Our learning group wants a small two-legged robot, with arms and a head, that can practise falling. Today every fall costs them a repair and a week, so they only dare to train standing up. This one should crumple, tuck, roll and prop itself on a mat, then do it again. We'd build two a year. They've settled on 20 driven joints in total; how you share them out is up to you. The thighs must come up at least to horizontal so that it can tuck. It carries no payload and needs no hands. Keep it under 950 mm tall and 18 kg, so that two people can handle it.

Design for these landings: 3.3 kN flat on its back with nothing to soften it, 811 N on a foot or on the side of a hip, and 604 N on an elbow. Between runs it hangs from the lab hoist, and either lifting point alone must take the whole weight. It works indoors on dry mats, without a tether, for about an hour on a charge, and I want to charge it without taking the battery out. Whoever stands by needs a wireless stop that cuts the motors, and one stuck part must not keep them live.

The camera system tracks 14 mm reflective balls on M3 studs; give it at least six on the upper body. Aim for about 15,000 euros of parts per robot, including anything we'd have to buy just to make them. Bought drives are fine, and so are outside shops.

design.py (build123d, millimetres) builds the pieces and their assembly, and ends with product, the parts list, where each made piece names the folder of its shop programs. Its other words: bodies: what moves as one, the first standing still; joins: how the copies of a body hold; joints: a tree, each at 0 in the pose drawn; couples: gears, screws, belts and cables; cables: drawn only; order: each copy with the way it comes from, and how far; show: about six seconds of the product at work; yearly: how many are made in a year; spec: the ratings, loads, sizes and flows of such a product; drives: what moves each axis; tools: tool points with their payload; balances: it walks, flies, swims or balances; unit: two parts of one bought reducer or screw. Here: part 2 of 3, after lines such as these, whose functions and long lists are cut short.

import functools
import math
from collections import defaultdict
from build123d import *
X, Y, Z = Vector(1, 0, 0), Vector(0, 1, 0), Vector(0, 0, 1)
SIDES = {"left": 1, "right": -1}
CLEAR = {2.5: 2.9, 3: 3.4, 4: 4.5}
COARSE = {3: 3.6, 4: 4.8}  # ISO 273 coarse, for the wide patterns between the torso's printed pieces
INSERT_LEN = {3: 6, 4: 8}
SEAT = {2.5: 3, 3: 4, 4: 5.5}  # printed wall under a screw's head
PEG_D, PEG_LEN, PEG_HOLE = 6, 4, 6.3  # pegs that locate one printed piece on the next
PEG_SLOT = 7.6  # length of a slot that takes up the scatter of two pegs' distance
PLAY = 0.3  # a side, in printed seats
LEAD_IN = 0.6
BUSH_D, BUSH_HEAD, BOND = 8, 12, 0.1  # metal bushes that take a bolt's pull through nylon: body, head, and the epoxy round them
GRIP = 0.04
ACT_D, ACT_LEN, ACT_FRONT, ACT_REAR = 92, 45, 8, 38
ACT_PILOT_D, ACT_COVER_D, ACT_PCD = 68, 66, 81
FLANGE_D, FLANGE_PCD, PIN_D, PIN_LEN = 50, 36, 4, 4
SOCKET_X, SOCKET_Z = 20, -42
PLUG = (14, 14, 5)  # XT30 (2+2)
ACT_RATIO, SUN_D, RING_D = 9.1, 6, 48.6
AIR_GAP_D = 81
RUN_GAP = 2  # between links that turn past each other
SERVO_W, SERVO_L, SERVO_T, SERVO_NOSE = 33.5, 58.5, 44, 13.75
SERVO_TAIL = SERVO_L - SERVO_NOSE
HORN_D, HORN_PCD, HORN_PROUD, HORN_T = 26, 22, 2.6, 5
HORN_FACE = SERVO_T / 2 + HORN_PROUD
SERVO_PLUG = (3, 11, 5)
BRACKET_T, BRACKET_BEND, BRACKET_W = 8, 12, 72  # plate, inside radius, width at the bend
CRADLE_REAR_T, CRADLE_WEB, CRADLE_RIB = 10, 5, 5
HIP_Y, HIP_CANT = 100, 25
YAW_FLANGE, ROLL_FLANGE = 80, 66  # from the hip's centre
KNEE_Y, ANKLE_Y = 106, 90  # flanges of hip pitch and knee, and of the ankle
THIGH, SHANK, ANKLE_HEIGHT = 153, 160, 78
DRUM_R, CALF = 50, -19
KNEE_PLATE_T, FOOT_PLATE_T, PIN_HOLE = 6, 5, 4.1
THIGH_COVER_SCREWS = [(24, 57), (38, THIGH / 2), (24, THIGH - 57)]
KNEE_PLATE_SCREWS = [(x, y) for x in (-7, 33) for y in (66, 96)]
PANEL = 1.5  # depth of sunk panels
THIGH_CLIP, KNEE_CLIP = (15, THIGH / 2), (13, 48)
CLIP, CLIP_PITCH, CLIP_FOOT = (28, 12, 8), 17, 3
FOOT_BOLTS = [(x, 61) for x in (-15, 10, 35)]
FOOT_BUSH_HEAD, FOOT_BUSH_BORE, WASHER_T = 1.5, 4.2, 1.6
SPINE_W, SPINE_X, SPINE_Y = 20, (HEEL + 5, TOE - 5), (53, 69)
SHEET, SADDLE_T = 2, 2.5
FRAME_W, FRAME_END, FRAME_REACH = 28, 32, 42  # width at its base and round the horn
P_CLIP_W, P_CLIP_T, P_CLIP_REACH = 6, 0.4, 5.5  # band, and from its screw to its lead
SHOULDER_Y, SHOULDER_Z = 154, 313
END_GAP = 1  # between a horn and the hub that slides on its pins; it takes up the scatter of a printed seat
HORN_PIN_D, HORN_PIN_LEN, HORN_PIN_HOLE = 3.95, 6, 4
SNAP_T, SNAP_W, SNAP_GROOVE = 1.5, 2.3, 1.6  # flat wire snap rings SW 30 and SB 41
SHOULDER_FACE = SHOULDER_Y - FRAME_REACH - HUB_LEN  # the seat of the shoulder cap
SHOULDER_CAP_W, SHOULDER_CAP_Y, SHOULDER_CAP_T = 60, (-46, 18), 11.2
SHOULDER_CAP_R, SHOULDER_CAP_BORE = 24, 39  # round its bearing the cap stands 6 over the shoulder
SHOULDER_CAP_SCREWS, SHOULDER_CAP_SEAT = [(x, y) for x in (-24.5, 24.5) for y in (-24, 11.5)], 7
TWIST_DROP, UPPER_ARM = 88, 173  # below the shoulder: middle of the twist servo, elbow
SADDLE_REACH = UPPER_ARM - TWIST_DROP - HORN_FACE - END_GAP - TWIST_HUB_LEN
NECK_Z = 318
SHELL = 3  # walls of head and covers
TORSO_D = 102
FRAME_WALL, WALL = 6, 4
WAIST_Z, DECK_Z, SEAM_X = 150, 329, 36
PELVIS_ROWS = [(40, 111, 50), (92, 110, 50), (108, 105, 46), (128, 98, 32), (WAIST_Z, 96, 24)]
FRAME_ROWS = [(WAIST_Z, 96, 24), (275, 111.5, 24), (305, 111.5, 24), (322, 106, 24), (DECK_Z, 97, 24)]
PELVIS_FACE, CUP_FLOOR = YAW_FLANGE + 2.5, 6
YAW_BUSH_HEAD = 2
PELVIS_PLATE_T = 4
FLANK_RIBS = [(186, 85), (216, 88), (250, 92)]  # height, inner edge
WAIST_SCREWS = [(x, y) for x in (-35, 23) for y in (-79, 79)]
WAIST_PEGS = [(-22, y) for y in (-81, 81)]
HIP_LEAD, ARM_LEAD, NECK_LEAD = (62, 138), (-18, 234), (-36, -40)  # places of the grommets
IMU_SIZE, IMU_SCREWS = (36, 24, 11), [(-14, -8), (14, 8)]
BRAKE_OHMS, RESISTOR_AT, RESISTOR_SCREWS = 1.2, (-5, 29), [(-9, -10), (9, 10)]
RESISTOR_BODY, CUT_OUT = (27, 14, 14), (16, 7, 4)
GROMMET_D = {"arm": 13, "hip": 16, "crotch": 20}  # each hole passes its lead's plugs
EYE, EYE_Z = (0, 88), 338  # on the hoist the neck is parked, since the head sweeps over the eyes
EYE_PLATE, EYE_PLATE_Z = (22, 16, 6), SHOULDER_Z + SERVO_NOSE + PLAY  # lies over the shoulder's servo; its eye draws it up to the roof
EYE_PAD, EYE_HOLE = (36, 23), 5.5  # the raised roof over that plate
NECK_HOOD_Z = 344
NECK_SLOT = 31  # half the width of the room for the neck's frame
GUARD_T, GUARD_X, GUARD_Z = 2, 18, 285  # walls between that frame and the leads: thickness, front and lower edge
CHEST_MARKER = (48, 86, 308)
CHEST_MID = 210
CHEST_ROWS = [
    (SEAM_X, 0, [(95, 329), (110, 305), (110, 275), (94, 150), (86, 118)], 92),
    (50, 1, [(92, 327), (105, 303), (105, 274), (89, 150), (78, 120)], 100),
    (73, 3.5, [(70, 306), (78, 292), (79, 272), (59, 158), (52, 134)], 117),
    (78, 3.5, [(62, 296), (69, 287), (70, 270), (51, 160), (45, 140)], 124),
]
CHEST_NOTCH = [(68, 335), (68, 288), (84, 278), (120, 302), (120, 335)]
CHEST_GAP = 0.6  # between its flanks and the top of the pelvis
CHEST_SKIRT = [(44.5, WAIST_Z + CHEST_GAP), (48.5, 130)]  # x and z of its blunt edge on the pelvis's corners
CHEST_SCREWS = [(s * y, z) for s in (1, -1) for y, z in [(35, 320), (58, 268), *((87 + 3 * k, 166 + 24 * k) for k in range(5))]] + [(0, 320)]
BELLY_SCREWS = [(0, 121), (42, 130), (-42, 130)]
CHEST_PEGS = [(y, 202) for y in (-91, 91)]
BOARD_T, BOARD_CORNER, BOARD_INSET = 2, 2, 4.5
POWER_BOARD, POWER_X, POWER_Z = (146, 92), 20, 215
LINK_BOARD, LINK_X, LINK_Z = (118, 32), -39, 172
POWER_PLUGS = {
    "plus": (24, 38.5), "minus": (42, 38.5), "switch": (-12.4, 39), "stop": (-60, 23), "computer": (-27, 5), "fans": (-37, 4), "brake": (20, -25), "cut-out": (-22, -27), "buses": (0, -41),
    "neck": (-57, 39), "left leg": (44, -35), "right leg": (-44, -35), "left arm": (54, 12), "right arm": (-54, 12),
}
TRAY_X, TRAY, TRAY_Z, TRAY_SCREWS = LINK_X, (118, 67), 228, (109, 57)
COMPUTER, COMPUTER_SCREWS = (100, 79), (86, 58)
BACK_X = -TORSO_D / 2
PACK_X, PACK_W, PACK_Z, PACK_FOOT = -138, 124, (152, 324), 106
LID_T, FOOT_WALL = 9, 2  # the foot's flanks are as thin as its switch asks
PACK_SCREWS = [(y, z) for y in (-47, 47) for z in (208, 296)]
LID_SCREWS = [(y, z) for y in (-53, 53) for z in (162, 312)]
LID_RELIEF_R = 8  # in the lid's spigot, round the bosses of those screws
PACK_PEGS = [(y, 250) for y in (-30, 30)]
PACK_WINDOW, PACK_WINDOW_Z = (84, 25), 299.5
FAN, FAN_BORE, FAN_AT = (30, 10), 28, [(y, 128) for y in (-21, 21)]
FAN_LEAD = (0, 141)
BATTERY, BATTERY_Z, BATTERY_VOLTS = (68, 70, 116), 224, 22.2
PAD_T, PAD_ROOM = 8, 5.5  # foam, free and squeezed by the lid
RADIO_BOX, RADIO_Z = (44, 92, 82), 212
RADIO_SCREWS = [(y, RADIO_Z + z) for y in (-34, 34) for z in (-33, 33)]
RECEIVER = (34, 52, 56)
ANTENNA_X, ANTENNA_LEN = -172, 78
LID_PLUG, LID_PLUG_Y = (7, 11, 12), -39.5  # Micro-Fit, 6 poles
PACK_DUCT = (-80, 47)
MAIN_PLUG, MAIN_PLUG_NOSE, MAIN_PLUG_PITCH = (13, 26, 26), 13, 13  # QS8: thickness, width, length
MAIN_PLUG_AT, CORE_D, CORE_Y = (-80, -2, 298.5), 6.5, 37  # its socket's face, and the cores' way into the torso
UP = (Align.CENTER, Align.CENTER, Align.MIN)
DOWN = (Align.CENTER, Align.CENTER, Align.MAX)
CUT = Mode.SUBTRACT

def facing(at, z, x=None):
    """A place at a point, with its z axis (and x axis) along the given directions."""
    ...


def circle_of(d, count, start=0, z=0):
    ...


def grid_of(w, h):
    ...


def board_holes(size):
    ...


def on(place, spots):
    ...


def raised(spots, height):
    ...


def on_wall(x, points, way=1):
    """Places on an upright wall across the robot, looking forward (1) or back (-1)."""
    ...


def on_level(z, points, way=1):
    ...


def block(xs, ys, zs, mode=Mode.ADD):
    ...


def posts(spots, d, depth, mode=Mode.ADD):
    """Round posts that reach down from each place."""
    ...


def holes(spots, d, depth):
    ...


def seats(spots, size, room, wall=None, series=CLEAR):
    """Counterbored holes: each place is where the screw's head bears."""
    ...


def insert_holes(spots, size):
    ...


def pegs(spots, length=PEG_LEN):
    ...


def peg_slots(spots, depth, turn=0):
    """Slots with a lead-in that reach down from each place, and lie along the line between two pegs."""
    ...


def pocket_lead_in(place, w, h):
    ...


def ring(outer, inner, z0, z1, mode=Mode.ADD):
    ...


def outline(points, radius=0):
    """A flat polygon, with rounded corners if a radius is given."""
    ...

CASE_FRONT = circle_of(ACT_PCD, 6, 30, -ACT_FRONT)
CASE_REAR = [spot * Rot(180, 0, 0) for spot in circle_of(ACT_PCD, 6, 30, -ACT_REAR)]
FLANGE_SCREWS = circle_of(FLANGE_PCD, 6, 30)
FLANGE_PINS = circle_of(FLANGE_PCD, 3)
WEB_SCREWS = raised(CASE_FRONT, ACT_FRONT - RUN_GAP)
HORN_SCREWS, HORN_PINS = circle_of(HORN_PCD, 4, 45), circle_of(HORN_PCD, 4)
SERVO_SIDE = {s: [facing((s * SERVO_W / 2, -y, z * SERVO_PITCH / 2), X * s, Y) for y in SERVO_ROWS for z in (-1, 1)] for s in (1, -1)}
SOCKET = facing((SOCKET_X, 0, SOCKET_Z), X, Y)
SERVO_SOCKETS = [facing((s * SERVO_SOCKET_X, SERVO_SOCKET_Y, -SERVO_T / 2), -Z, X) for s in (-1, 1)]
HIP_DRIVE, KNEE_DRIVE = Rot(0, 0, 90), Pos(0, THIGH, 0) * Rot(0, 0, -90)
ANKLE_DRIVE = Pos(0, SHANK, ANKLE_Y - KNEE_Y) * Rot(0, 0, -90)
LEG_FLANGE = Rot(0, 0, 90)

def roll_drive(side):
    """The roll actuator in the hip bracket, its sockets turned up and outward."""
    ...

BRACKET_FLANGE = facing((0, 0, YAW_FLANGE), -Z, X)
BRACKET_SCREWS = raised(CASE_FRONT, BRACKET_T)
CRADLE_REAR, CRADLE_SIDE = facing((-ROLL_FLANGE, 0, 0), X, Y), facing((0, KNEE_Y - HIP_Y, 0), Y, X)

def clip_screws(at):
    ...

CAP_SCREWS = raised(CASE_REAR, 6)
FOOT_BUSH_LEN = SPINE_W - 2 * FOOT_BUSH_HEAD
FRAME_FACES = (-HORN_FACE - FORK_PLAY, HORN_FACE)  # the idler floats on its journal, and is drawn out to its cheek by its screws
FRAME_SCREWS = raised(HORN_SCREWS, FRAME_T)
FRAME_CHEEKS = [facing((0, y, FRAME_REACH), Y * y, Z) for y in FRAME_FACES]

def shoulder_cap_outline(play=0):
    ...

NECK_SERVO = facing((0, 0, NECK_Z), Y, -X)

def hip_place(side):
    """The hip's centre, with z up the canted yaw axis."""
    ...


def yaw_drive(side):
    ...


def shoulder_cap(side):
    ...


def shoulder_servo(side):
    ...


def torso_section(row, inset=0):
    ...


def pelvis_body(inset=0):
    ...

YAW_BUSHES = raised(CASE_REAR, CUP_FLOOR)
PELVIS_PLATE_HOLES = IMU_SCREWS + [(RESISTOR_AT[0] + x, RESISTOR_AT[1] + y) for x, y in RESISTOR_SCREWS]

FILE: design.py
def pelvis_plate_outline():
    """Its front is cut back for the legs' leads; its windows pass the cooling air."""
    with BuildSketch() as sketch:
        RectangleRounded(TORSO_D - 2 * FRAME_WALL - 1, 2 * (FRAME_ROWS[0][1] - FRAME_WALL) - 1, 18)
        split(bisect_by=Plane.YZ.offset(SEAM_X - 6), keep=Keep.BOTTOM)
        with Locations((POWER_X - 1, 0)):
            RectangleRounded(40, 136, 5, align=(Align.MIN, Align.CENTER), mode=CUT)
        fillet(sketch.vertices().group_by(Axis.X)[-1], 3)
        with Locations((-12, -43)):
            RectangleRounded(48, 46, 8, mode=CUT)
        with Locations((-12, 57)):
            RectangleRounded(48, 18, 8, mode=CUT)
        with Locations(*WAIST_SCREWS):
            Circle(COARSE[4] / 2, mode=CUT)
        with Locations(WAIST_PEGS[0]):
            Circle(PEG_HOLE / 2, mode=CUT)
        with Locations(WAIST_PEGS[1]):
            SlotOverall(PEG_SLOT, PEG_HOLE, rotation=90, mode=CUT)
    return sketch.sketch


def make_pelvis_plate():
    """Closes the pelvis and carries the inertial unit and the brake resistor"""
    with BuildPart() as part:
        extrude(pelvis_plate_outline(), amount=PELVIS_PLATE_T)
        holes(on_level(PELVIS_PLATE_T, PELVIS_PLATE_HOLES), 3, PELVIS_PLATE_T)
    return part.part


WAIST_LEDGE = 8
WAIST_SEAT = WAIST_Z + PELVIS_PLATE_T + WAIST_LEDGE
POWER_SCREWS = [(y, POWER_Z + z) for y, z in board_holes(POWER_BOARD)]
LINK_SCREWS = [(y, LINK_Z + z) for y, z in board_holes(LINK_BOARD)]
TRAY_POSTS = [(y, TRAY_Z + z) for y, z in grid_of(*TRAY_SCREWS)]
EYES = on_level(EYE_Z, [(EYE[0], s * EYE[1]) for s in (1, -1)])
FRAME_GROMMETS = [*(facing((ARM_LEAD[0], s * 105, ARM_LEAD[1]), Y * s) for s in SIDES.values()), Pos(*NECK_LEAD, DECK_Z)]
CHEST_MARKERS = on_wall(CHEST_MARKER[0], [(s * CHEST_MARKER[1], CHEST_MARKER[2]) for s in (1, -1)])
FRAME_INSERTS = on_wall(SEAM_X, CHEST_SCREWS) + on_wall(POWER_X, POWER_SCREWS) + on_wall(LINK_X, LINK_SCREWS) + on_wall(TRAY_X, TRAY_POSTS) + CHEST_MARKERS


def make_torso_frame():
    """The shell of flanks, back and shoulders, open to the front, with seats for three servos, the computer and the boards."""
    rim_x, flank, throat = SEAM_X - 10, FRAME_ROWS[1][1] - 0.5, COMPUTER[0] / 2 + 1
    tail, floor = SHOULDER_Z - SERVO_TAIL, SHOULDER_FACE - END_GAP - HORN_PROUD - SERVO_T
    recess = shoulder_cap_outline(PLAY)
    with BuildPart() as part:
        loft([torso_section(row) for row in FRAME_ROWS], ruled=True)
        with BuildPart(mode=Mode.PRIVATE) as room:
            loft([torso_section(row, FRAME_WALL) for row in FRAME_ROWS[:4]], ruled=True)
            block((rim_x, 60), (-120, 120), (WAIST_Z + PELVIS_PLATE_T, DECK_Z), CUT)
            with BuildSketch(Plane.YZ.offset(rim_x)):
                half = [(79, WAIST_Z), (92, 262), (throat, 262), (throat, 313)]
                add(outline(half + [(-y, z) for y, z in half[::-1]]))
            extrude(amount=20)
            for s in SIDES.values():
                block((BACK_X, SEAM_X), (s * 70, s * 100), (WAIST_Z + PELVIS_PLATE_T, WAIST_SEAT), CUT)
                for z, y in FLANK_RIBS:
                    block((BACK_X, rim_x), (s * y, s * 120), (z, z + SHELL), CUT)
                block((-SHOULDER_CAP_W / 2, SEAM_X), (s * throat, s * 120), (tail - 4, DECK_Z), CUT)
                block((BACK_X, GUARD_X), (s * NECK_SLOT, s * (NECK_SLOT + GUARD_T)), (GUARD_Z, DECK_Z), CUT)
            block((-SHOULDER_CAP_W / 2, GUARD_X - 10), (NECK_SLOT, throat), (GUARD_Z, GUARD_Z + GUARD_T), CUT)  # closes the left wall to a duct for the battery's cores
            posts(on_wall(LINK_X, LINK_SCREWS) + on_wall(TRAY_X, TRAY_POSTS), 7.5, 8, CUT)
            posts(on_wall(POWER_X, POWER_SCREWS), 9, POWER_X - BACK_X, CUT)
            for y, z in POWER_SCREWS:  # webs from the long posts to the ledge and the shoulder
                block((BACK_X, POWER_X - 8), (y, y + math.copysign(SHELL, y)), (z, z + math.copysign(14, z - POWER_Z)), CUT)
            posts(on_wall(TRAY_X - 2.5, PACK_SCREWS), 11, 8, CUT)
            block((-SERVO_W / 2 - 4, SERVO_W / 2 + 4), (-SERVO_T / 2, SERVO_T / 2), (NECK_Z - SERVO_TAIL - 4, DECK_Z), CUT)
        add(room.part, mode=CUT)
        with BuildPart(mode=Mode.PRIVATE) as shoulder:
            block((-SHOULDER_CAP_W / 2, SEAM_X + 4), (63, flank), (tail - 4, DECK_Z + 2))
            fillet(shoulder.edges().filter_by(Axis.Y).group_by(Axis.Z)[-1].sort_by(Axis.X)[0], 5)
            chamfer(shoulder.edges().filter_by(Axis.Z).group_by(Axis.X)[-1].sort_by(Axis.Y)[-1], 6)
        add([shoulder.part, shoulder.part.mirror(Plane.XZ)])
        with BuildPart(mode=Mode.PRIVATE) as hood:
            block((-SERVO_W / 2 - 4, SERVO_W / 2 + 4), (-SERVO_T / 2, SERVO_T / 2), (DECK_Z, NECK_HOOD_Z))
            chamfer(hood.edges().filter_by(Axis.Y).group_by(Axis.Z)[-1], 1.5)
        add(hood.part)
        split(bisect_by=Plane.YZ.offset(SEAM_X), keep=Keep.BOTTOM)
        posts(CHEST_MARKERS, 10, 14)
        with BuildSketch(Plane.XY.offset(DECK_Z)):
            with Locations(*[(EYE[0], s * EYE[1]) for s in SIDES.values()]):
                RectangleRounded(*EYE_PAD, 5)
        extrude(amount=EYE_Z - DECK_Z)
        for s in SIDES.values():
            cap = shoulder_cap(s)
            extrude(cap * recess, amount=20, dir=Y * s, mode=CUT)
            holes([cap], SHOULDER_CAP_BORE - 1, END_GAP + HORN_PROUD)
            block((-SERVO_W / 2, SERVO_W / 2 + 2 * PLAY), (s * floor, s * 120), (tail - PLAY, SHOULDER_Z + SERVO_NOSE + PLAY), CUT)
            block((-EYE_PLATE[0] / 2 - PLAY, EYE_PLATE[0] / 2 + PLAY), (s * (EYE[1] - EYE_PLATE[1] / 2 - PLAY), s * 120), (SHOULDER_Z, EYE_PLATE_Z + EYE_PLATE[2]), CUT)
            pocket_lead_in(facing((PLAY, s * SHOULDER_FACE, tail + SERVO_L / 2), Y * s, X), SERVO_W + 2 * PLAY, SERVO_L + 2 * PLAY)
            block((-14, 14), (s * throat, s * floor), (tail + 1, tail + 18), CUT)
            seats(on(shoulder_servo(s), raised(SERVO_SIDE[s], SEAT[2.5])), 2.5, 40)
            insert_holes(on(cap, on_level(0, SHOULDER_CAP_SCREWS)), 4)
            holes(on_wall(SEAM_X, [(s * y, 320) for y in (76, 96)]), 4, 4)
            block((-29, 29), (s * SERVO_T / 2, s * NECK_SLOT), (DECK_Z - 12, DECK_Z), CUT)
        block((-SERVO_W / 2 - 2 * PLAY, SERVO_W / 2), (-SERVO_T / 2, SERVO_T / 2), (NECK_Z - SERVO_TAIL, NECK_HOOD_Z), CUT)
        pocket_lead_in(Pos(-PLAY, 0, NECK_HOOD_Z), SERVO_W + 2 * PLAY, SERVO_T)
        seats(on(NECK_SERVO, raised(SERVO_SIDE[-1], SEAT[2.5])), 2.5, 20)
        holes(raised(FRAME_GROMMETS, 4), GROMMET_D["arm"] + 4, 4)
        holes(FRAME_GROMMETS, GROMMET_D["arm"], 9)
        with BuildSketch(Plane.YZ.offset(BACK_X)):
            with Locations((0, PACK_WINDOW_Z)):
                RectangleRounded(*PACK_WINDOW, 5)
        extrude(amount=FRAME_WALL, mode=CUT)
        seats(on_level(WAIST_SEAT, WAIST_SCREWS), 4, DECK_Z + 2 - WAIST_SEAT, WAIST_LEDGE, COARSE)  # open to the top, past the servos, for a driver with a 200 mm blade
        waist, pack = on_level(WAIST_SEAT - WAIST_LEDGE, WAIST_PEGS, -1), on_wall(BACK_X, PACK_PEGS, -1)
        holes(waist[:1], PEG_HOLE, WAIST_LEDGE)
        peg_slots(waist[1:], WAIST_LEDGE, 90)
        holes(pack[:1], PEG_HOLE, FRAME_WALL)
        peg_slots(pack[1:], FRAME_WALL)
        peg_slots(on_wall(SEAM_X, CHEST_PEGS), FRAME_WALL)  # they set the chest cover's height; its skirt centres it on the pelvis
        insert_holes(FRAME_INSERTS, 3)
        holes(on_wall(BACK_X, PACK_SCREWS, -1), 5, 10)
        holes(EYES, EYE_HOLE, EYE_Z - EYE_PLATE_Z)
    return part.part


def make_eye_plate():
    """Takes a lifting eye's thread under the shoulder's roof"""
    with BuildPart() as part:
        Box(*EYE_PLATE, align=UP)
        holes([Pos(0, 0, EYE_PLATE[2])], 5, EYE_PLATE[2])
    return part.part


def chest_section(row, inset=0, back=0):
    x, lean, corners, lowest = row
    with BuildSketch() as sketch:
        with BuildLine():
            Polyline(*corners[::-1], *[(-y, z) for y, z in corners])
            ThreePointArc((-corners[-1][0], corners[-1][1]), (0, lowest), corners[-1])
        make_face()
        fillet(sketch.vertices(), 9)
        if inset:
            offset(amount=-inset)
    return Pos(x - back, 0, CHEST_MID) * Rot(0, -lean, 0) * Pos(0, 0, -CHEST_MID) * (Plane.YZ * sketch.sketch)


def make_chest_cover():
    """A faceted shield over the power board, notched for the markers; the notches let the cooling air out."""
    frame_spots, belly_spots = on_wall(SEAM_X, CHEST_SCREWS), on_wall(TORSO_D / 2, BELLY_SCREWS)
    with BuildPart() as part:
        loft([chest_section(row) for row in CHEST_ROWS], ruled=True)
        with BuildPart(mode=Mode.PRIVATE) as room:
            loft([chest_section(row, 2.5, SHELL) for row in CHEST_ROWS], ruled=True)
            posts(raised(frame_spots + belly_spots + on_wall(SEAM_X, CHEST_PEGS), 50), 10, 60, CUT)
        add(room.part, mode=CUT)
        add(pelvis_body(-0.2), mode=CUT)
        extrude(torso_section(PELVIS_ROWS[-1], -0.2), amount=CHEST_GAP, mode=CUT)
        with BuildSketch(Plane.XZ):
            add(outline([(0, WAIST_Z + CHEST_GAP), *CHEST_SKIRT, (CHEST_SKIRT[-1][0], 0), (0, 0)]))
        extrude(amount=HIP_Y, both=True, mode=CUT)
        for side in SIDES.values():
            posts([hip_place(side) * Pos(0, 0, PELVIS_FACE + 11)], 2 * DRUM_R + 7, 20, CUT)
        with BuildSketch(Plane.YZ):
            for s in SIDES.values():
                add(outline([(s * y, z) for y, z in CHEST_NOTCH], 3))
        extrude(amount=100, mode=CUT)
        block((0, SEAM_X + 0.5), (-120, 120), (DECK_Z - 1, DECK_Z + 5), CUT)
        seats(raised(frame_spots + belly_spots, SEAT[3]), 3, 50, series=COARSE)
        pegs(on_wall(SEAM_X, CHEST_PEGS, -1))
    return part.part


def make_computer_tray():
    """Carries the computer on the back wall, and comes out with four screws"""
    with BuildPart() as part:
        with BuildSketch():
            RectangleRounded(*TRAY, 5)
            RectangleRounded(66, 44, 6, mode=CUT)
            with Locations(*grid_of(*TRAY_SCREWS), *grid_of(*COMPUTER_SCREWS)):
                Circle(CLEAR[3] / 2, mode=CUT)
        extrude(amount=SHEET)
    return part.part


def circuit_board(size, peg_holes=()):
    with BuildPart() as part:
        with BuildSketch():
            RectangleRounded(*size, BOARD_CORNER)
            with Locations(*board_holes(size)):
                Circle(3.2 / 2, mode=CUT)
            for peg in peg_holes:
                with Locations(peg):
                    Circle(3 / 2, mode=CUT)
        extrude(amount=BOARD_T)
    return part.part


def make_power_board():
    """Motor switch, relay, brake chopper, fuses and the computer's converter."""
    sockets = [POWER_PLUGS[f"{n} leg"] for n in SIDES]
    return circuit_board(POWER_BOARD, [(x + k * 11.4, y - 3) for x, y in sockets for k in (1, -1)])  # pegs of the Molex Mega-Fit sockets


def make_interface_board():
    """Microcontroller and five RS-485 buses"""
    return circuit_board(LINK_BOARD)


BATTERY_X = BACK_X - WALL - PAD_ROOM - BATTERY[0] / 2
PACK_MARKERS = [facing((PACK_X + 16, s * PACK_W / 2, z), Y * s, X) for s in (1, -1) for z in (300, 240)]
SWITCH_PLACE, CHARGE_PLACE = (facing((-80, s * (PACK_W / 2 - 12), 134), Y * s, X) for s in (-1, 1))
MAIN_SOCKET, BATTERY_PLACE = facing(MAIN_PLUG_AT, -X, Y), Pos(BATTERY_X, 0, BATTERY_Z)
FANS = on_wall(BACK_X - FAN[1], FAN_AT)


def make_backpack():
    """The battery's box, with a sloping foot that holds the main switch, the charging socket and two fans."""
    low, top = PACK_Z
    half = BATTERY[1] / 2 + PLAY
    with BuildPart() as part:
        with BuildSketch(Plane.YZ.offset(BACK_X)):
            add(outline([(-PACK_W / 2, low), (PACK_W / 2, low), (PACK_W / 2, top - 8), (PACK_W / 2 - 8, top), (8 - PACK_W / 2, top), (-PACK_W / 2, top - 8)], 3))
        extrude(amount=PACK_X - BACK_X)
        with BuildSketch(Plane.XZ):
            add(outline([(BACK_X - 0.5, low), (PACK_X + 4, low), (PACK_X + 4, low - 10), (BACK_X - 22, PACK_FOOT), (BACK_X - 0.5, PACK_FOOT)]))
        extrude(amount=PACK_W / 2 - 12, both=True)
        with BuildPart(mode=Mode.PRIVATE) as room:
            with BuildSketch(Plane.YZ.offset(BACK_X - WALL)):
                with Locations((0, (low + top) / 2)):
                    RectangleRounded(PACK_W - 2 * WALL, top - low - 2 * WALL, 12)
                with Locations(*LID_SCREWS):
                    Circle(6, mode=CUT)
            extrude(amount=PACK_X - BACK_X)
            with BuildSketch(Plane.XZ):
                add(outline([(BACK_X - WALL, low + 6), (PACK_X + 8, low + 6), (PACK_X + 8, low - 8), (BACK_X - 20, PACK_FOOT + WALL), (BACK_X - WALL, PACK_FOOT + WALL)]))
            extrude(amount=PACK_W / 2 - 12 - FOOT_WALL, both=True)
            # Ribs that cradle the battery
            for s in (1, -1):
                for z in (-38, 38):
                    block((BACK_X, PACK_X + 6), (s * half, s * PACK_W / 2), (BATTERY_Z + z - 2, BATTERY_Z + z + 2), CUT)
                end = BATTERY_Z + s * (BATTERY[2] / 2 + PLAY)
                for k in (1, -1):
                    block((BACK_X, PACK_X + 6), (k * 22, k * PACK_W / 2), (end, end + s * WALL), CUT)
            posts(PACK_MARKERS, 10, 9, CUT)
            block((BACK_X, BACK_X - FAN[1] - 2), (-39, 39), (PACK_FOOT, low - 6), CUT)
            posts(on_level(top - 20, [(PACK_DUCT[0], s * PACK_DUCT[1]) for s in (1, -1)]), 12, top - low - 26)
        add(room.part, mode=CUT)
        for s in (1, -1):
            with BuildSketch(Plane.XZ.offset(s * PACK_W / 2)):
                add(outline([(-62, 232), (-112, 168), (-62, 168)], 3))
                add(outline([(-64, 248), (-112, 186), (-112, 290), (-64, 290)], 3))
            extrude(amount=-s * PANEL, mode=CUT)
            with BuildSketch(Plane.XZ.offset(s * PACK_W / 2)):
                with Locations((-85, 304), (-99, 304)):
                    SlotOverall(12, 5)
            extrude(amount=-s * 2 * WALL, mode=CUT)
            block((BACK_X, PACK_X + 10), (s * (PACK_W / 2 - 1), s * PACK_W), (low + 7, low + 9), CUT)
        # The fans draw through slots under the foot and blow into the pelvis
        with Locations(*FANS):
            Box(FAN[0] + 2 * PLAY, FAN[0] + 2 * PLAY, FAN[1], align=UP, mode=CUT)
        holes(FANS, FAN_BORE, 3)
        holes(on_wall(BACK_X, [FAN_LEAD]), 8, FAN[1] + 3)
        block((BACK_X - 3, BACK_X - FAN[1]), (-8, 8), (FAN_LEAD[1] - 2, FAN_LEAD[1] + 2), CUT)
        with BuildSketch(Plane.XY.offset(PACK_FOOT)):
            with Locations(*[(BACK_X - 46, y) for y in range(-36, 37, 9)]):
                SlotOverall(40, 4)
        extrude(amount=low - PACK_FOOT - 8, mode=CUT)
        with BuildSketch(Plane.YZ.offset(BACK_X)):
            with Locations((0, PACK_WINDOW_Z)):
                RectangleRounded(*PACK_WINDOW, 5)
        extrude(amount=-WALL, mode=CUT)
        with Locations(SWITCH_PLACE):
            Box(19 - GRIP, 12.7 - GRIP, 4, align=DOWN, mode=CUT)  # panel cut-out of a 21 x 15 rocker switch
        holes([CHARGE_PLACE], 8.2, 4)  # for a 5.5 x 2.1 panel socket
        holes(on_wall(BACK_X - WALL, PACK_SCREWS, -1), COARSE[4], WALL)
        pegs(on_wall(BACK_X, PACK_PEGS))
        insert_holes(on_wall(PACK_X, LID_SCREWS, -1) + PACK_MARKERS, 3)
    return part.part


LID_SOCKET = facing((PACK_X - LID_T, LID_PLUG_Y, RADIO_Z), X, Y)
LID_SOCKET_EARS = (LID_PLUG[0], LID_PLUG[1] + 8, 1.5)


def make_backpack_lid():
    """Its solid spigot centres it in the box, backs the battery's pad, and carries a landing from the radio box out to the walls."""
    low, top = PACK_Z
    spigot = BATTERY_X - BATTERY[0] / 2 - PAD_ROOM - PACK_X
    with BuildPart() as part:
        with BuildSketch(Plane.YZ.offset(PACK_X)):
            add(outline([(-PACK_W / 2, low), (PACK_W / 2, low), (PACK_W / 2, top - 8), (PACK_W / 2 - 8, top), (8 - PACK_W / 2, top), (-PACK_W / 2, top - 8)], 3))
        extrude(amount=-LID_T)
        chamfer(part.faces().sort_by(Axis.X)[0].edges(), 2)
        with BuildSketch(Plane.YZ.offset(PACK_X)):  # the spigot
            with Locations((0, (low + top) / 2)):
                RectangleRounded(PACK_W - 2 * (WALL + PLAY), top - low - 2 * (WALL + PLAY), 12)
            with Locations(*LID_SCREWS):
                Circle(LID_RELIEF_R, mode=CUT)
        extrude(amount=spigot, taper=5)
        seats(on_wall(PACK_X - SEAT[3], LID_SCREWS, -1), 3, LID_T, series=COARSE)
        seats(on_wall(PACK_X - LID_T + SEAT[3], RADIO_SCREWS), 3, LID_T)
        with Locations(LID_SOCKET):
            Box(LID_PLUG[0] + PLAY, LID_PLUG[1] + PLAY, LID_T + spigot, align=UP, mode=CUT)
            Box(LID_SOCKET_EARS[0] + PLAY, LID_SOCKET_EARS[1] + PLAY, LID_SOCKET_EARS[2], align=UP, mode=CUT)
    return part.part


def make_battery_pad():
    """Foam before and behind the battery"""
    with BuildPart() as part:
        with BuildSketch():
            RectangleRounded(BATTERY[1], BATTERY[2], 4)
        extrude(amount=PAD_T)
    return part.part


RECEIVER_PLACE = facing((PACK_X - LID_T, 0, RADIO_Z + 6), -X, Y)
ANTENNA_PLACE = Pos(ANTENNA_X, 0, RADIO_Z + 6 + RECEIVER[2] / 2)


def make_radio_box():
    """Guards the receiver of the remote stop, and takes a landing on the back through its walls to the lid."""
    depth, width, height = RADIO_BOX
    back = PACK_X - LID_T
    with BuildPart() as part:
        block((back, back - depth), (-width / 2, width / 2), (RADIO_Z - height / 2, RADIO_Z + height / 2))
        chamfer(part.edges().filter_by(lambda e: e.center().X < back - 1), 3)
        with Locations(RECEIVER_PLACE):
            Box(RECEIVER[1] + 2 * PLAY, RECEIVER[2] + 2 * PLAY, RECEIVER[0] + PLAY, align=UP, mode=CUT)
        block((back, back - RECEIVER[0]), (-20, 20), (RADIO_Z - height / 2 + WALL, RADIO_Z), CUT)
        block((back, back - 22), (0, SHELL - width / 2), (RADIO_Z - 6, RADIO_Z + 6), CUT)
        for s in (1, -1):
            with BuildSketch(Plane.XZ.offset(s * width / 2)):
                with Locations((back - depth / 2 - 3, RADIO_Z)):
                    RectangleRounded(20, 50, 4)
            extrude(amount=-s * PANEL, mode=CUT)
        with BuildSketch(Plane.XZ):  # a window in each side shows the receiver
            with Locations((back - depth / 2 - 3, RADIO_Z + 2)):
                RectangleRounded(12, 36, 2)
        extrude(amount=width / 2, both=True, mode=CUT)
        holes([Pos(ANTENNA_X, 0, RADIO_Z + height / 2)], 11, 8)
        insert_holes(on_wall(back, RADIO_SCREWS), 3)
    return part.part


# ---------------------------------------------------------------- bought units
# The leg actuator, part by part


def make_actuator_housing():
    with BuildPart() as part:
        ring(ACT_D, ACT_D - 4, -31, -15)
        ring(ACT_D, 56, -15, -ACT_FRONT)
        chamfer(part.edges().group_by(Axis.Z)[-1].sort_by(SortBy.RADIUS)[-1], LEAD_IN)
        ring(ACT_PILOT_D, 56, -ACT_FRONT, -1.5)
        ring(58, 54, -26, -14)
        ring(64, 40, -11, -3, CUT)
        holes([Pos(0, 0, -1)], 64, 2)
        holes(CASE_FRONT, 4, 6.6)
    return part.part


def make_actuator_bearing():
    with BuildPart() as part:
        ring(64, FLANGE_D, -11, -3)
        ring(58, 56, -3.5, -3, CUT)
    return part.part


def make_actuator_ring_gear():
    with BuildPart() as part:
        ring(54, RING_D, -23, -14)
    return part.part


def make_actuator_carrier():
    """Output flange with its pins, and the carrier with three planets, drawn at their pitch circles."""
    planets = circle_of((RING_D + SUN_D) / 2, 3, 0, -14.5)
    with BuildPart() as part:
        posts([Pos()], FLANGE_D - 0.1, 11.2)
        posts([Pos(0, 0, -11.2)], FLANGE_D + 3, 2)
        posts(raised(FLANGE_PINS, PIN_LEN), PIN_D, PIN_LEN)
        posts(planets, (RING_D - SUN_D) / 2 - 0.2, 8)
        posts(raised(planets, 2), 4, 12)
        posts(circle_of(34, 3, 60, -13), 7, 11)
        ring(44, 12, -25.5, -23.5)
        holes([Pos(0, 0, -10)], SUN_D + 2, 4)
        holes(FLANGE_SCREWS, 4, 8)
    return part.part


def make_actuator_stator():
    with BuildPart() as part:
        ring(AIR_GAP_D - 0.6, 58, -25.5, -17.5)
        ring(AIR_GAP_D - 5, 61, -27, -16)
        with PolarLocations(AIR_GAP_D / 2 - 1, 18), Locations((0, 0, -21.5)):
            Box(2.4, 1.6, 8, mode=CUT)
    return part.part


def make_actuator_rotor():
    """Magnet ring on a spoked bell, with the sun gear at one end of its shaft and the encoder's magnet at the other."""
    with BuildPart() as part:
        ring(ACT_D - 5, AIR_GAP_D + 0.4, -28, -17)
        posts([Pos(0, 0, -28)], ACT_D - 5, 2)
        holes(circle_of(52, 6, 0, -28), 20, 2)
        posts([Pos(0, 0, -11)], SUN_D - 0.1, 26)
        posts([Pos(0, 0, -26.5)], 10, 4.3)
    return part.part


def make_actuator_rotor_bearing():
    with BuildPart() as part:
        ring(15, SUN_D, -36, -31)
    return part.part


def make_actuator_back():
    """Back housing and electronics cover, with its socket for power and bus."""
    with BuildPart() as part:
        posts([Pos(0, 0, -31)], ACT_D, ACT_REAR - 31)
        posts([Pos(0, 0, -ACT_REAR)], ACT_COVER_D, ACT_LEN - ACT_REAR)
        block((SOCKET_X, ACT_D), (-ACT_D, ACT_D), (-ACT_REAR, -ACT_LEN), CUT)
        with BuildSketch(Plane.XY.offset(-36.5)):
            Circle(ACT_COVER_D / 2 - 1.5)
            split(bisect_by=Plane.YZ.offset(SOCKET_X - 7), keep=Keep.BOTTOM)
        extrude(amount=-7.3, mode=CUT)
        holes([Pos(0, 0, -31)], 15, 5)
        holes([Pos(0, 0, -31)], 12, 7)
        with Locations(SOCKET):
            Box(PLUG[1] - 2 - GRIP, PLUG[2] - 1.6 - GRIP, 5, align=DOWN, mode=CUT)
        holes(CASE_REAR, 4, 6.6)
    return part.part


def make_actuator_driver():
    """Driver board with the encoder chip opposite the rotor's magnet."""
    with BuildPart() as part:
        with BuildSketch(Plane.XY.offset(-39.5)):
            Circle(ACT_COVER_D / 2 - 1.5)
            split(bisect_by=Plane.YZ.offset(SOCKET_X - 7), keep=Keep.BOTTOM)
        extrude(amount=-1.6)
        block((-2.5, 2.5), (-2.5, 2.5), (-39.5, -38.3))
        with Locations(*[(x, y, -41.1) for x in (-20, -12) for y in (-12, 0, 12)]):
            Box(5, 6, 1.2, align=DOWN)
    return part.part


def make_drive_plug():
    """XT30 (2+2): two power contacts, and two for the RS-485 bus."""
    with BuildPart() as part:
        Box(PLUG[1], PLUG[2], PLUG[0], align=UP)
        chamfer(part.edges().filter_by(Axis.Z).group_by(Axis.X)[0], 1.2)
        Box(PLUG[1] - 2, PLUG[2] - 1.6, 5, align=DOWN)
    return part.part


def make_servo_case():
    with BuildPart() as part:
        block((-SERVO_W / 2, SERVO_W / 2), (-SERVO_TAIL, SERVO_NOSE), (-SERVO_T / 2, SERVO_T / 2))
        chamfer(part.edges().filter_by(Axis.Z), 2)
        for way in (1, -1):
            face = facing((0, 0, way * SERVO_T / 2), Z * way)
            holes([face], HORN_D + 0.2, HORN_T - HORN_PROUD + 0.1)
            holes([face], 8.1, 9)
        holes(SERVO_SIDE[1] + SERVO_SIDE[-1], 2.5, 4)
        with Locations(*SERVO_SOCKETS):
            Box(SERVO_PLUG[1] - GRIP, SERVO_PLUG[2] - GRIP, 4, align=DOWN, mode=CUT)
    return part.part


def make_servo_plug():
    """Keyed plug with two power and two bus contacts."""
    with BuildPart() as part:
        Box(*SERVO_PLUG[1:], SERVO_PLUG[0], align=UP)
        Box(*SERVO_PLUG[1:], 4, align=DOWN)
        chamfer(part.edges().filter_by(Axis.Z).group_by(Axis.Y)[0], 1)
    return part.part


def make_servo_horn():
    """The horn, or the idler opposite it, with its face on z = 0."""
    with BuildPart() as part:
        posts([Pos()], HORN_D, HORN_T)
        chamfer(part.edges().group_by(Axis.Z)[-1], 0.4)
        posts([Pos()], 8, 11)
        holes(circle_of(HORN_PCD, 8), 2.5, HORN_T)
        holes([Pos()], 3, 6)
    return part.part

def make_servo_idler():
    with BuildPart() as part:
        posts([Pos()], HORN_D, HORN_T)
        chamfer(part.edges().group_by(Axis.Z)[-1], 0.4)
        posts([Pos()], 8, 11)
        holes(HORN_SCREWS, 2.5, HORN_T)
    return part.part


def make_horn_pin():
    """Screwed into a horn; its head slides in the hub."""
    with BuildPart() as part:
        Cylinder(HORN_PIN_D / 2, HORN_PIN_LEN, align=UP)
        chamfer(part.edges().group_by(Axis.Z)[-1], LEAD_IN)
        posts([Pos()], 2.5, 4)
        with BuildSketch(Plane.XY.offset(HORN_PIN_LEN)):
            RegularPolygon(1, 6, major_radius=False)
        extrude(amount=-2, mode=CUT)
    return part.part


def make_bearing_ring(size, outer):
    bore, outside, width = size
    with BuildPart() as part:
        ring(*((outside, bore + 3.2) if outer else (bore + 3, bore)), 0, width)
        chamfer(part.edges().filter_by(GeomType.CIRCLE).group_by(SortBy.RADIUS)[-1 if outer else 0], width / 25)
        if outer:
            holes([Pos(0, 0, width), Rot(180, 0, 0)], outside - 5, 0.4)
    return part.part


def make_snap_ring(bore):
    with BuildPart() as part:
        ring(bore + 2 * SNAP_W, bore, 0, SNAP_T)
        block((0, bore), (-2, 2), (0, SNAP_T), CUT)
    return part.part


def make_p_clip(d):
    """A band that is folded round a lead, its two ends under one screw."""
    with BuildPart() as part:
        with BuildSketch(Plane.XZ):
            add(outline([(-P_CLIP_W / 2, 0), (P_CLIP_REACH + P_CLIP_T, 0), (P_CLIP_REACH + P_CLIP_T, 2 * P_CLIP_T), (-P_CLIP_W / 2, 2 * P_CLIP_T)]))
            with Locations((P_CLIP_REACH, P_CLIP_T + d / 2)):
                Circle(d / 2 + P_CLIP_T - 0.05)
                Circle(d / 2 - 0.05, mode=CUT)
        extrude(amount=P_CLIP_W / 2, both=True)
        holes([Pos(0, 0, 2 * P_CLIP_T)], CLEAR[2.5], 2 * P_CLIP_T)
    return part.part


def make_battery():
    """Its QS8 socket stands on top and faces the lid."""
    socket = BATTERY_PLACE.inverse() * MAIN_SOCKET
    x, y, z = socket.position
    with BuildPart() as part:
        Box(*BATTERY)
        fillet(part.edges().filter_by(Axis.X), 5)
        block((x, x + MAIN_PLUG_NOSE + 5), (y - MAIN_PLUG[0] / 2, y + MAIN_PLUG[0] / 2), (BATTERY[2] / 2, z + MAIN_PLUG[1] / 2))
        with Locations(socket):
            Box(MAIN_PLUG[0] - 2 - GRIP, MAIN_PLUG[1] - 2 - GRIP, MAIN_PLUG_NOSE, align=DOWN, mode=CUT)
    return part.part


def make_main_plug():
    """QS8: two 8 mm contacts in a keyed nose, and a hood over their solder cups."""
    with BuildPart() as part:
        Box(*MAIN_PLUG, align=UP)
        chamfer(part.edges().filter_by(Axis.Z).group_by(Axis.Y)[0], 1)
        Box(MAIN_PLUG[0] - 2, MAIN_PLUG[1] - 2, MAIN_PLUG_NOSE, align=DOWN)
        holes(on_level(-MAIN_PLUG_NOSE, [(0, s * MAIN_PLUG_PITCH / 2) for s in (1, -1)], -1), 8, MAIN_PLUG_NOSE)
    return part.part


def make_computer():
    """Carrier board on four tapped feet, with its ports, module, heat sink and fan."""
    with BuildPart() as part:
        posts(on_level(5, grid_of(*COMPUTER_SCREWS)), 6, 5)
        block((-COMPUTER[0] / 2, COMPUTER[0] / 2), (-COMPUTER[1] / 2, COMPUTER[1] / 2), (5, 6.6))
        block((-35, 35), (-10, 35), (6.6, 13))
        block((-29, 29), (-8, 33), (13, 33))
        with Locations(*[(x, 12.5, 16) for x in range(-24, 25, 6)]):
            Box(3, 41, 8, align=UP, mode=CUT)
        with Locations((0, 12.5, 33)):
            Cylinder(18, 9, align=DOWN, mode=CUT)
            Cylinder(7, 9, align=DOWN)
        with Locations(*[(x, -COMPUTER[1] / 2, 6.6) for x in (-30, -10, 10, 30)]):
            Box(14, 17, 13, align=(Align.CENTER, Align.MIN, Align.MIN))
        holes(on_level(0, grid_of(*COMPUTER_SCREWS), -1), 3, 5)
    return part.part


def make_inertial_unit():
    with BuildPart() as part:
        Box(*IMU_SIZE[:2], 4, align=UP)
        Box(IMU_SIZE[0] - 16, *IMU_SIZE[1:], align=UP)
        holes(on_level(4, IMU_SCREWS), CLEAR[3], 4)
    return part.part


def make_brake_resistor():
    """Wire-wound in a finned aluminium case, with two feet, a tag at each end, and its thermal cut-out on top."""
    with BuildPart() as part:
        Box(*RESISTOR_BODY, align=UP)
        chamfer(part.edges().filter_by(Axis.X).group_by(Axis.Z)[-1], 3)
        with Locations((0, 0, RESISTOR_BODY[2])):
            Box(*CUT_OUT, align=UP)
        for x, y in RESISTOR_SCREWS:
            block((x - 4.5, x + 4.5), (0, 1.4 * y), (0, 4))
        holes(on_level(4, RESISTOR_SCREWS), CLEAR[3], 4)
        posts([facing((20, 0, 7), X)], 2.5, 40)
    return part.part


def make_fan():
    """Its frame, hub and struts; the blades are left out"""
    with BuildPart() as part:
        Box(FAN[0], FAN[0], FAN[1], align=UP)
        fillet(part.edges().filter_by(Axis.Z), 2)
        holes([Pos(0, 0, FAN[1])], FAN_BORE, FAN[1])
        posts([Pos(0, 0, FAN[1])], 14, FAN[1] - 1)
        for turn in (45, 135):
            with Locations(Pos(0, 0, FAN[1]) * Rot(0, 0, turn)):
                Box(FAN[0], 1.5, 1.5, align=DOWN)
    return part.part


def make_lid_socket():
    """Panel socket whose ears lie between the lid and the radio box."""
    with BuildPart() as part:
        Box(*LID_SOCKET_EARS, align=UP)
        Box(*LID_PLUG, align=UP)
        with Locations((0, 0, LID_PLUG[2])):
            Box(LID_PLUG[0] - 2 - GRIP, LID_PLUG[1] - 2 - GRIP, 6, align=DOWN, mode=CUT)
    return part.part


def make_lid_plug():
    with BuildPart() as part:
        Box(*LID_PLUG[:2], 8, align=UP)
        Box(LID_PLUG[0] - 2, LID_PLUG[1] - 2, 6, align=DOWN)
    return part.part


def make_charging_socket():
    with BuildPart() as part:
        Cylinder(5, 2, align=UP)
        posts([Pos()], 8, 8)
        posts([Pos()], 6.5, 13)
        holes([Pos(0, 0, 2)], 5.7, 10)
        posts([Pos()], 2, 9)
    return part.part


def make_socket_nut():
    with BuildPart() as part:
        with BuildSketch():
            RegularPolygon(6.5, 6, major_radius=False)
            Circle(4, mode=CUT)
        extrude(amount=4)
    return part.part


def make_stop_receiver():
    with BuildPart() as part:
        Box(RECEIVER[1], RECEIVER[2], RECEIVER[0], align=UP)
        fillet(part.edges().filter_by(Axis.Z), 2)
        holes([RECEIVER_PLACE.inverse() * ANTENNA_PLACE], 6, 7)
    return part.part


def make_antenna():
    with BuildPart() as part:
        Cylinder(5, 26, align=UP)
        Cylinder(3.5, ANTENNA_LEN, align=UP)
        with Locations((0, 0, ANTENNA_LEN)):
            Cylinder(4.5, 8, align=DOWN)
        fillet(part.edges().group_by(Axis.Z)[-1], 2)
        posts([Pos()], 6, 6)
    return part.part


def make_main_switch():
    with BuildPart() as part:
        Box(21, 15, 2, align=UP)
        Box(19, 12.7, 11, align=DOWN)
        Box(7.8, 4.8, 17.1, align=DOWN)
        with BuildSketch(Plane.XZ):
            add(outline([(-8.3, 2), (8.3, 2), (8.3, 5), (-8.3, 3)]))
        extrude(amount=5, both=True)
    return part.part


def make_grommet(d, bore, places=(0,)):
    """Slit rubber bush that is laid round its leads; the slit is left out"""
    with BuildPart() as part:
        posts([Pos()], d + 0.6, 5)
        posts([Pos(0, 0, 1.5)], d + 3, 1.5)
        holes([Pos(0, y, 1.5) for y in places], bore, 6.5)
    return part.part


def make_marker():
    with BuildPart() as part:
        Cone(3.5, 2.5, 4, align=UP)
        with Locations((0, 0, 10)):
            Sphere(7)
        posts([Pos()], 3, 7)
    return part.part


def make_lifting_eye():
    with BuildPart() as part:
        Cylinder(6, 4, align=UP)
        with Locations(facing((0, 0, 12.5), X, Z)):
            Torus(8.5, 2.25)
        posts([Pos()], 5, 10)
    return part.part


def socket_screw(d, length, head, key):
    """head: the half profile of the head, from the shank outward and up."""
    top = max(z for _, z in head)
    with BuildPart() as part:
        with BuildSketch(Plane.XZ):
            add(outline([(0, -length), (0.4 * d, -length), (d / 2, 0.1 * d - length), *head, (0, top)]))
        revolve(axis=Axis.Z)
        with BuildSketch(Plane.XY.offset(top)):
            RegularPolygon(key / 2, 6, major_radius=False)
        extrude(amount=-0.4 * d, mode=CUT)
    return part.part


def make_cap_screw(d, length):
    """ISO 4762"""
    r, key = {2.5: (2.25, 2), 3: (2.75, 2.5), 4: (3.5, 3)}[d]
    return socket_screw(d, length, [(d / 2, 0), (r, 0), (r, 0.9 * d), (0.9 * r, d)], key)


def make_button_screw(d, length):
    """ISO 7380"""
    r, high, key = {2.5: (2.35, 1.4, 1.5), 3: (2.85, 1.65, 2), 4: (3.8, 2.2, 2.5)}[d]
    return socket_screw(d, length, [(d / 2, 0), (r, 0), (r, 0.15 * high), (0.8 * r, 0.6 * high), (0.45 * r, high)], key)


def make_sunk_screw(d, length):
    """ISO 10642"""
    return socket_screw(d, length, [(d / 2, -0.62 * d), (1.12 * d, 0)], {2.5: 1.5, 4: 2.5}[d])


def make_lock_nut():
    """ISO 10511 M4"""
    with BuildPart() as part:
        with BuildSketch():
            RegularPolygon(3.5, 6, major_radius=False)
        extrude(amount=3.2)
        Cylinder(3.2, 5, align=UP)
        holes([Pos(0, 0, 5)], 4, 5)
    return part.part


def make_washer():
    """DIN 7349 M4"""
    with BuildPart() as part:
        ring(BUSH_HEAD, 4.3, 0, WASHER_T)
    return part.part


def make_insert(d):
    with BuildPart() as part:
        ring(d + 1, d, -INSERT_LEN[d], 0)
    return part.part


# ---------------------------------------------------------------- axes and pose
# Each axis of the upright robot: the link it stands on, the link it moves, a point, its direction, and its range.
# The ranges are the controller's
# It also keeps the links apart: behind a straight hip the knee folds to about 115, and to its end from 50 of hip pitch on,
# and a hanging arm rolls inward only before or behind the body. Each range is listed by itself

ELBOW_Z = SHOULDER_Z - UPPER_ARM
AXES = {
    "neck pitch": ("torso", "neck", (0, 0, NECK_Z), Y, (-35, 35)),
    "neck yaw": ("neck", "head", (0, 0, NECK_Z + FRAME_REACH), Z, (-70, 70)),
}
for n, s in SIDES.items():
    AXES |= {
        f"{n} hip yaw": ("torso", f"{n} hip", yaw_drive(s).position, hip_place(s).z_axis.direction * s, (-40, 90)),
        f"{n} hip roll": (f"{n} hip", f"{n} cradle", (-ROLL_FLANGE, s * HIP_Y, 0), X * s, (-25, 45)),
        f"{n} hip pitch": (f"{n} cradle", f"{n} thigh", (0, s * KNEE_Y, 0), -Y, (-40, 110)),
        f"{n} knee": (f"{n} thigh", f"{n} shank", (0, s * KNEE_Y, -THIGH), Y, (0, 135)),
        f"{n} ankle": (f"{n} shank", f"{n} foot", (0, s * ANKLE_Y, -THIGH - SHANK), -Y, (-55, 55)),
        f"{n} shoulder pitch": ("torso", f"{n} shoulder", (0, s * (SHOULDER_Y - FRAME_REACH), SHOULDER_Z), -Y, (-90, 170)),
        f"{n} shoulder roll": (f"{n} shoulder", f"{n} upper arm", (0, s * SHOULDER_Y, SHOULDER_Z), X * s, (-10, 150)),
        f"{n} arm twist": (f"{n} upper arm", f"{n} elbow block", (0, s * SHOULDER_Y, ELBOW_Z + SADDLE_REACH), Z * s, (-90, 90)),
        f"{n} elbow": (f"{n} elbow block", f"{n} forearm", (0, s * SHOULDER_Y, ELBOW_Z), -Y, (0, 130)),
    }

POSE = {
    "neck pitch": -15, "neck yaw": 47,
    "left hip yaw": -5, "left hip roll": -14, "left hip pitch": 52, "left knee": 97, "left ankle": 0,
    "right hip yaw": 17, "right hip roll": -3, "right hip pitch": -39, "right knee": 78, "right ankle": 31,
    "left shoulder pitch": 34, "left shoulder roll": -9, "left arm twist": -42, "left elbow": 33,
    "right shoulder pitch": 146, "right shoulder roll": 22, "right arm twist": 8, "right elbow": 128,
}
LYING = Pos(100, 100, 115.1) * Rot(63.4, -48.8, -61.4)
LINK = {"torso": LYING}
for joint, (parent, link, point, way, _) in AXES.items():
    LINK[link] = LINK[parent] * Pos(point) * Location((0, 0, 0), way, POSE[joint]) * Pos(-Vector(point))


def point_on(link, point):
    return [round(v, 3) for v in (LINK[link] * Pos(point)).position]


def way_on(link, way):
    return [round(v, 6) for v in (LINK[link] * Pos(way)).position - LINK[link].position]


# ---------------------------------------------------------------- copies, and the order in which they go in

PLACES, BODIES, JOINS = defaultdict(list), {link: [] for link in LINK}, []
ROTORS, DRIVES, PORTS = [], [], {}


def put(piece, link, *places):
    """Copies of a piece on a link, at places on the upright robot."""
    names = []
    for place in places:
        PLACES[piece].append(LINK[link] * place)
        names.append(f"{piece}-{len(PLACES[piece])}")
    BODIES.setdefault(link, []).extend(names)
    return names


def first(names):
    return {"put": names}


def step(names, link, way, travel):
    return {"put": names, "from": way_on(link, way), "travel": travel}


def bent_step(names, link, *moves):
    return {"put": names, "path": [way_on(link, move) for move in moves]}


def group(name, *steps):
    return {"group": name, "steps": list(steps)}


def top_of(place):
    return place.z_axis.direction


def fasten(piece, link, places, travel=30):
    """Screws or studs that go in side by side."""
    return step(put(piece, link, *places), link, top_of(places[0]), travel)


def fixed(how, pushed, host):
    """A step whose copies are pressed into, or glued to, the host."""
    JOINS.extend([name, host[0], how] for name in pushed["put"])
    return pushed


def melt_in(size, link, host, places):
    return fixed("press", fasten(f"Insert M{size}", link, places, 12), host)


ACTUATOR_PARTS = ["housing", "bearing", "ring gear", "stator", "rotor bearing", "back", "driver"]


def actuator(joint, link, place, out_link, flange):
    """A leg actuator whose case is on link. Its rotor is a body of its own."""
    case = {part: put(f"Actuator {part}", link, place)[0] for part in ACTUATOR_PARTS}
    LINK[f"{joint} rotor"] = LINK[link]
    rotor, carrier = put("Actuator rotor", f"{joint} rotor", place)[0], put("Actuator carrier", out_link, flange)[0]
    ROTORS.append((joint, link, place, rotor, carrier))
    DRIVES.append({"joint": joint, "by": [case["stator"], rotor], "rated": 11, "peak": 33.5, "speed": 1200, "brake": False})  # rated: a third of peak
    PORTS[joint] = (link, on(place, raised([SOCKET], PLUG[0])), case["back"])
    return [*case.values(), rotor, carrier]


def grommet(piece, host, place):
    return fixed("press", fasten(piece, "torso", [place], 12), host)


def plug(joint, k=0, way_out=None):
    link, ends, socket = PORTS[joint]
    piece, length = ("Servo plug", SERVO_PLUG[0]) if socket.startswith("Servo") else ("Drive plug", PLUG[0])
    names = put(piece, link, ends[k] * Pos(0, 0, -length))
    if piece == "Drive plug":  # out through its window
        way_out = [ends[k].y_axis.direction * -25]
    return fixed("press", bent_step(names, link, top_of(ends[k]) * 6, *way_out) if way_out else step(names, link, top_of(ends[k]), 8), [socket])


def servo(joint, link, place, out_link, idler=False):
    case = put("Servo case", link, place)
    moving = put("Servo horn", out_link, place * Pos(0, 0, HORN_FACE))
    if idler:
        moving += put("Servo idler", out_link, place * Rot(180, 0, 0) * Pos(0, 0, -FRAME_FACES[0]))
    DRIVES.append({"joint": joint, "by": [case[0], moving[0]], "rated": 1.3, "peak": 4.8, "speed": 360, "brake": False})  # rated: a fifth of stall; speed at 24 V
    PORTS[joint] = (link, on(place, raised(SERVO_SOCKETS, SERVO_PLUG[0])), case[0])
    return case + moving


def cheek_screws(link, frame):
    return [fasten("Horn screw", link, on(frame * cheek, FRAME_SCREWS), 10) for cheek in FRAME_CHEEKS[::-1]]


def snap_ring(piece, link, place, host):
    return fixed("snap", fasten(piece, link, [place], 12), host)


def hub_in_bearing(joint, link, out_link, place):
    """The two rings of an arm's bearing, and the steps that press its hub in and lock it."""
    outer, inner = put(f"{joint} bearing outer", link, place), put(f"{joint} bearing inner", out_link, place)
    pressed = fixed("press", fasten(f"{joint} hub", out_link, [place], 20), inner)
    return outer, inner, [pressed, snap_ring("Hub ring", out_link, place * Rot(180, 0, 0), pressed["put"])]


def horn_pins(link, servo_place):
    return fasten("Horn pin", link, on(servo_place, raised(HORN_PINS, HORN_FACE)), 8)


def hips(n, s, pelvis):
    """Yaw actuator, hip bracket with the roll actuator, and cradle."""
    hip, cradle = f"{n} hip", f"{n} cradle"
    yaw, bracket = yaw_drive(s), hip_place(s)
    yaw_flange, roll = bracket * BRACKET_FLANGE, bracket * roll_drive(s)
    angle = Pos(0, s * HIP_Y, 0) * Rot(90 - 90 * s, 0, 0)
    return [
        step(actuator(f"{n} hip yaw", "torso", yaw, hip, yaw_flange), "torso", top_of(yaw), 70),
        fixed("glue", fasten("Yaw bush", "torso", on(yaw, YAW_BUSHES), 12), pelvis),
        fasten("Bracket screw", "torso", on(yaw, raised(YAW_BUSHES, YAW_BUSH_HEAD)), 20),
        plug(f"{n} hip yaw"),
    ], [
        group(
            hip,
            first(put("Hip bracket", hip, bracket)),
            step(actuator(f"{n} hip roll", hip, roll, cradle, angle * CRADLE_REAR), hip, -X, 60),
            fasten("Bracket screw", hip, on(roll, BRACKET_SCREWS), 20),
            step(put("Roll drum", hip, bracket), hip, -X, 50),
            step(put("Drum cap", hip, roll), hip, -X, 30),
            fasten("Drive screw", hip, on(roll, CAP_SCREWS)),
        ),
        step([f"@{hip}"], hip, top_of(yaw), 90),
        fasten("Flange screw", hip, on(yaw_flange, raised(FLANGE_SCREWS, BRACKET_T))),
    ], [
        step(put("Hip cradle", cradle, angle), cradle, X, 120),
        fasten("Cradle screw", cradle, on(angle * CRADLE_REAR, raised(FLANGE_SCREWS, CRADLE_REAR_T)), 20),
    ], angle * CRADLE_SIDE


def leg(n, s, pitch_flange):
    """Thigh, shank and foot, built aside without leads and hung on the cradle; then the plugs go in from outside, and the clips over the lead."""
    cradle, thigh, shank, foot = (f"{n} {link}" for link in ("cradle", "thigh", "shank", "foot"))
    hip, knee, ankle = (facing((0, s * y, z), Y * s, X * s) for y, z in ((KNEE_Y, 0), (KNEE_Y, -THIGH), (ANKLE_Y, -THIGH - SHANK)))
    out, hand = Y * s, n.capitalize()
    middle = ankle * Pos(0, 0, -SPINE_W / 2) * Rot(0, 90 - 90 * s, 0)

    def level(z, points, way=1):
        return on_level(z, [(s * x, y) for x, y in points], way)

    def turn_over(thickness):
        return Pos() if s > 0 else Pos(0, 0, thickness) * Rot(0, 180, 0)

    def clip(link, frame, z, at):
        return [fasten("Cable clip", link, on(frame, level(z, [at])), 15), fasten("Sheet screw", link, on(frame, level(z + CLIP_FOOT, clip_screws(at))))]

    thigh_copy, shank_copy, spine = put(f"{hand} thigh", thigh, hip), put(f"{hand} shank", shank, knee), put("Foot spine", foot, middle)
    outer_washers, inner_washers = on(ankle, level(FOOT_PLATE_T, FOOT_BOLTS)), on(ankle, level(-FOOT_BUSH_HEAD - FOOT_BUSH_LEN, FOOT_BOLTS, -1))
    return [
        group(
            foot,
            first(spine),
            fixed("glue", fasten("Foot bush", foot, on(ankle, level(0, FOOT_BOLTS))), spine),
            step(put("Foot plate", foot, ankle * turn_over(FOOT_PLATE_T)), foot, out, 20),
            fasten("Foot washer", foot, outer_washers, 10),
            fasten("Foot bolt", foot, raised(outer_washers, WASHER_T), 40),
            fasten("Foot washer", foot, inner_washers, 15),
            fasten("Lock nut", foot, raised(inner_washers, WASHER_T), 15),
            fixed("glue", step(put("Sole", foot, middle), foot, -Z, 30), spine),
        ),
        group(
            shank,
            first(shank_copy),
            melt_in(4, shank, shank_copy, on(knee, level(0, KNEE_PLATE_SCREWS))),
            step(actuator(f"{n} ankle", shank, knee * ANKLE_DRIVE, foot, ankle * LEG_FLANGE), shank, -out, 60),
            fasten("Web screw", shank, on(knee * ANKLE_DRIVE, WEB_SCREWS)),
            step(put("Drum cap", shank, knee * ANKLE_DRIVE), shank, -out, 30),
            fasten("Drive screw", shank, on(knee * ANKLE_DRIVE, CAP_SCREWS)),
            step(put("Knee plate", shank, knee * turn_over(KNEE_PLATE_T)), shank, out, 20),
            fasten("Plate screw", shank, on(knee, level(KNEE_PLATE_T, KNEE_PLATE_SCREWS))),
        ),
        group(
            f"{n} leg",
            first(thigh_copy),
            melt_in(3, thigh, thigh_copy, on(hip, level(-ACT_REAR, THIGH_COVER_SCREWS, -1))),
            melt_in(3, thigh, thigh_copy, on(hip, level(-RUN_GAP - PANEL, clip_screws(THIGH_CLIP)))),
            step(actuator(f"{n} hip pitch", thigh, hip * HIP_DRIVE, cradle, pitch_flange), thigh, -out, 60),
            step(actuator(f"{n} knee", thigh, hip * KNEE_DRIVE, shank, knee * LEG_FLANGE), thigh, -out, 60),
            fasten("Web screw", thigh, on(hip * HIP_DRIVE, WEB_SCREWS) + on(hip * KNEE_DRIVE, WEB_SCREWS)),
            step(put(f"{hand} thigh cover", thigh, hip), thigh, -out, 30),
            fasten("Cover screw", thigh, on(hip, level(-ACT_REAR - SEAT[3], THIGH_COVER_SCREWS, -1))),
            step([f"@{shank}"], shank, out, 90),
            fasten("Plate screw", shank, on(knee * LEG_FLANGE, raised(FLANGE_SCREWS, KNEE_PLATE_T))),
            bent_step([f"@{foot}"], foot, out * 6, -Z * 60),
            fasten("Plate screw", foot, on(ankle * LEG_FLANGE, raised(FLANGE_SCREWS, FOOT_PLATE_T))),
        ),
        bent_step([f"@{n} leg"], cradle, out * -5, X * 70 - Z * 90),
        fasten("Plate screw", cradle, on(pitch_flange, raised(FLANGE_SCREWS, CRADLE_WEB))),
        *[plug(f"{n} {joint}") for joint in ("hip roll", "hip pitch", "knee", "ankle")],
        *clip(thigh, hip, -RUN_GAP - PANEL, THIGH_CLIP),
        *clip(shank, knee, KNEE_PLATE_T, KNEE_CLIP),
    ]


def shoulder(n, s):
    """Pitch servo in its pocket, and over it the cap with the bearing and the hub, which centres itself on the horn's pins."""
    t, link, place = "torso", f"{n} shoulder", shoulder_cap(s)
    cap, (outer, inner, hub_steps) = put("Shoulder cap", t, place), hub_in_bearing("Shoulder", t, link, place)
    JOINS.append([outer[0], cap[0], "press"])
    return [
        step(servo(f"{n} shoulder pitch", t, shoulder_servo(s), link), t, Y * s, 60),
        fasten("Servo screw", t, on(shoulder_servo(s), raised(SERVO_SIDE[s], SEAT[2.5]))),
        plug(f"{n} shoulder pitch", int(s < 0), [Y * s * -20, X * 70]),
        step(put("Eye plate", t, Pos(EYE[0], s * EYE[1], EYE_PLATE_Z)), t, Y * s, 60),
        fasten("Lifting eye", t, [EYES[int(s < 0)]]),
        horn_pins(link, shoulder_servo(s)),
        group(f"{n} shoulder cap", first(cap), step(outer + inner, t, Y * -s, 15), *hub_steps),
        step([f"@{n} shoulder cap"], t, Y * s, 30),
        fasten("Flange screw", t, on(place, on_level(SHOULDER_CAP_SEAT, SHOULDER_CAP_SCREWS))),
    ]


LEAD_CLIPS = {}


def p_clip(name, piece, link, screw, toward):
    """A clip under one of a servo's screws, with its lead to that side of it."""
    LEAD_CLIPS[name] = facing(screw.position, top_of(screw), toward)
    return [fasten(piece, link, [LEAD_CLIPS[name]], 8), fasten("Clip screw", link, [screw * Pos(0, 0, 2 * P_CLIP_T)], 10)]
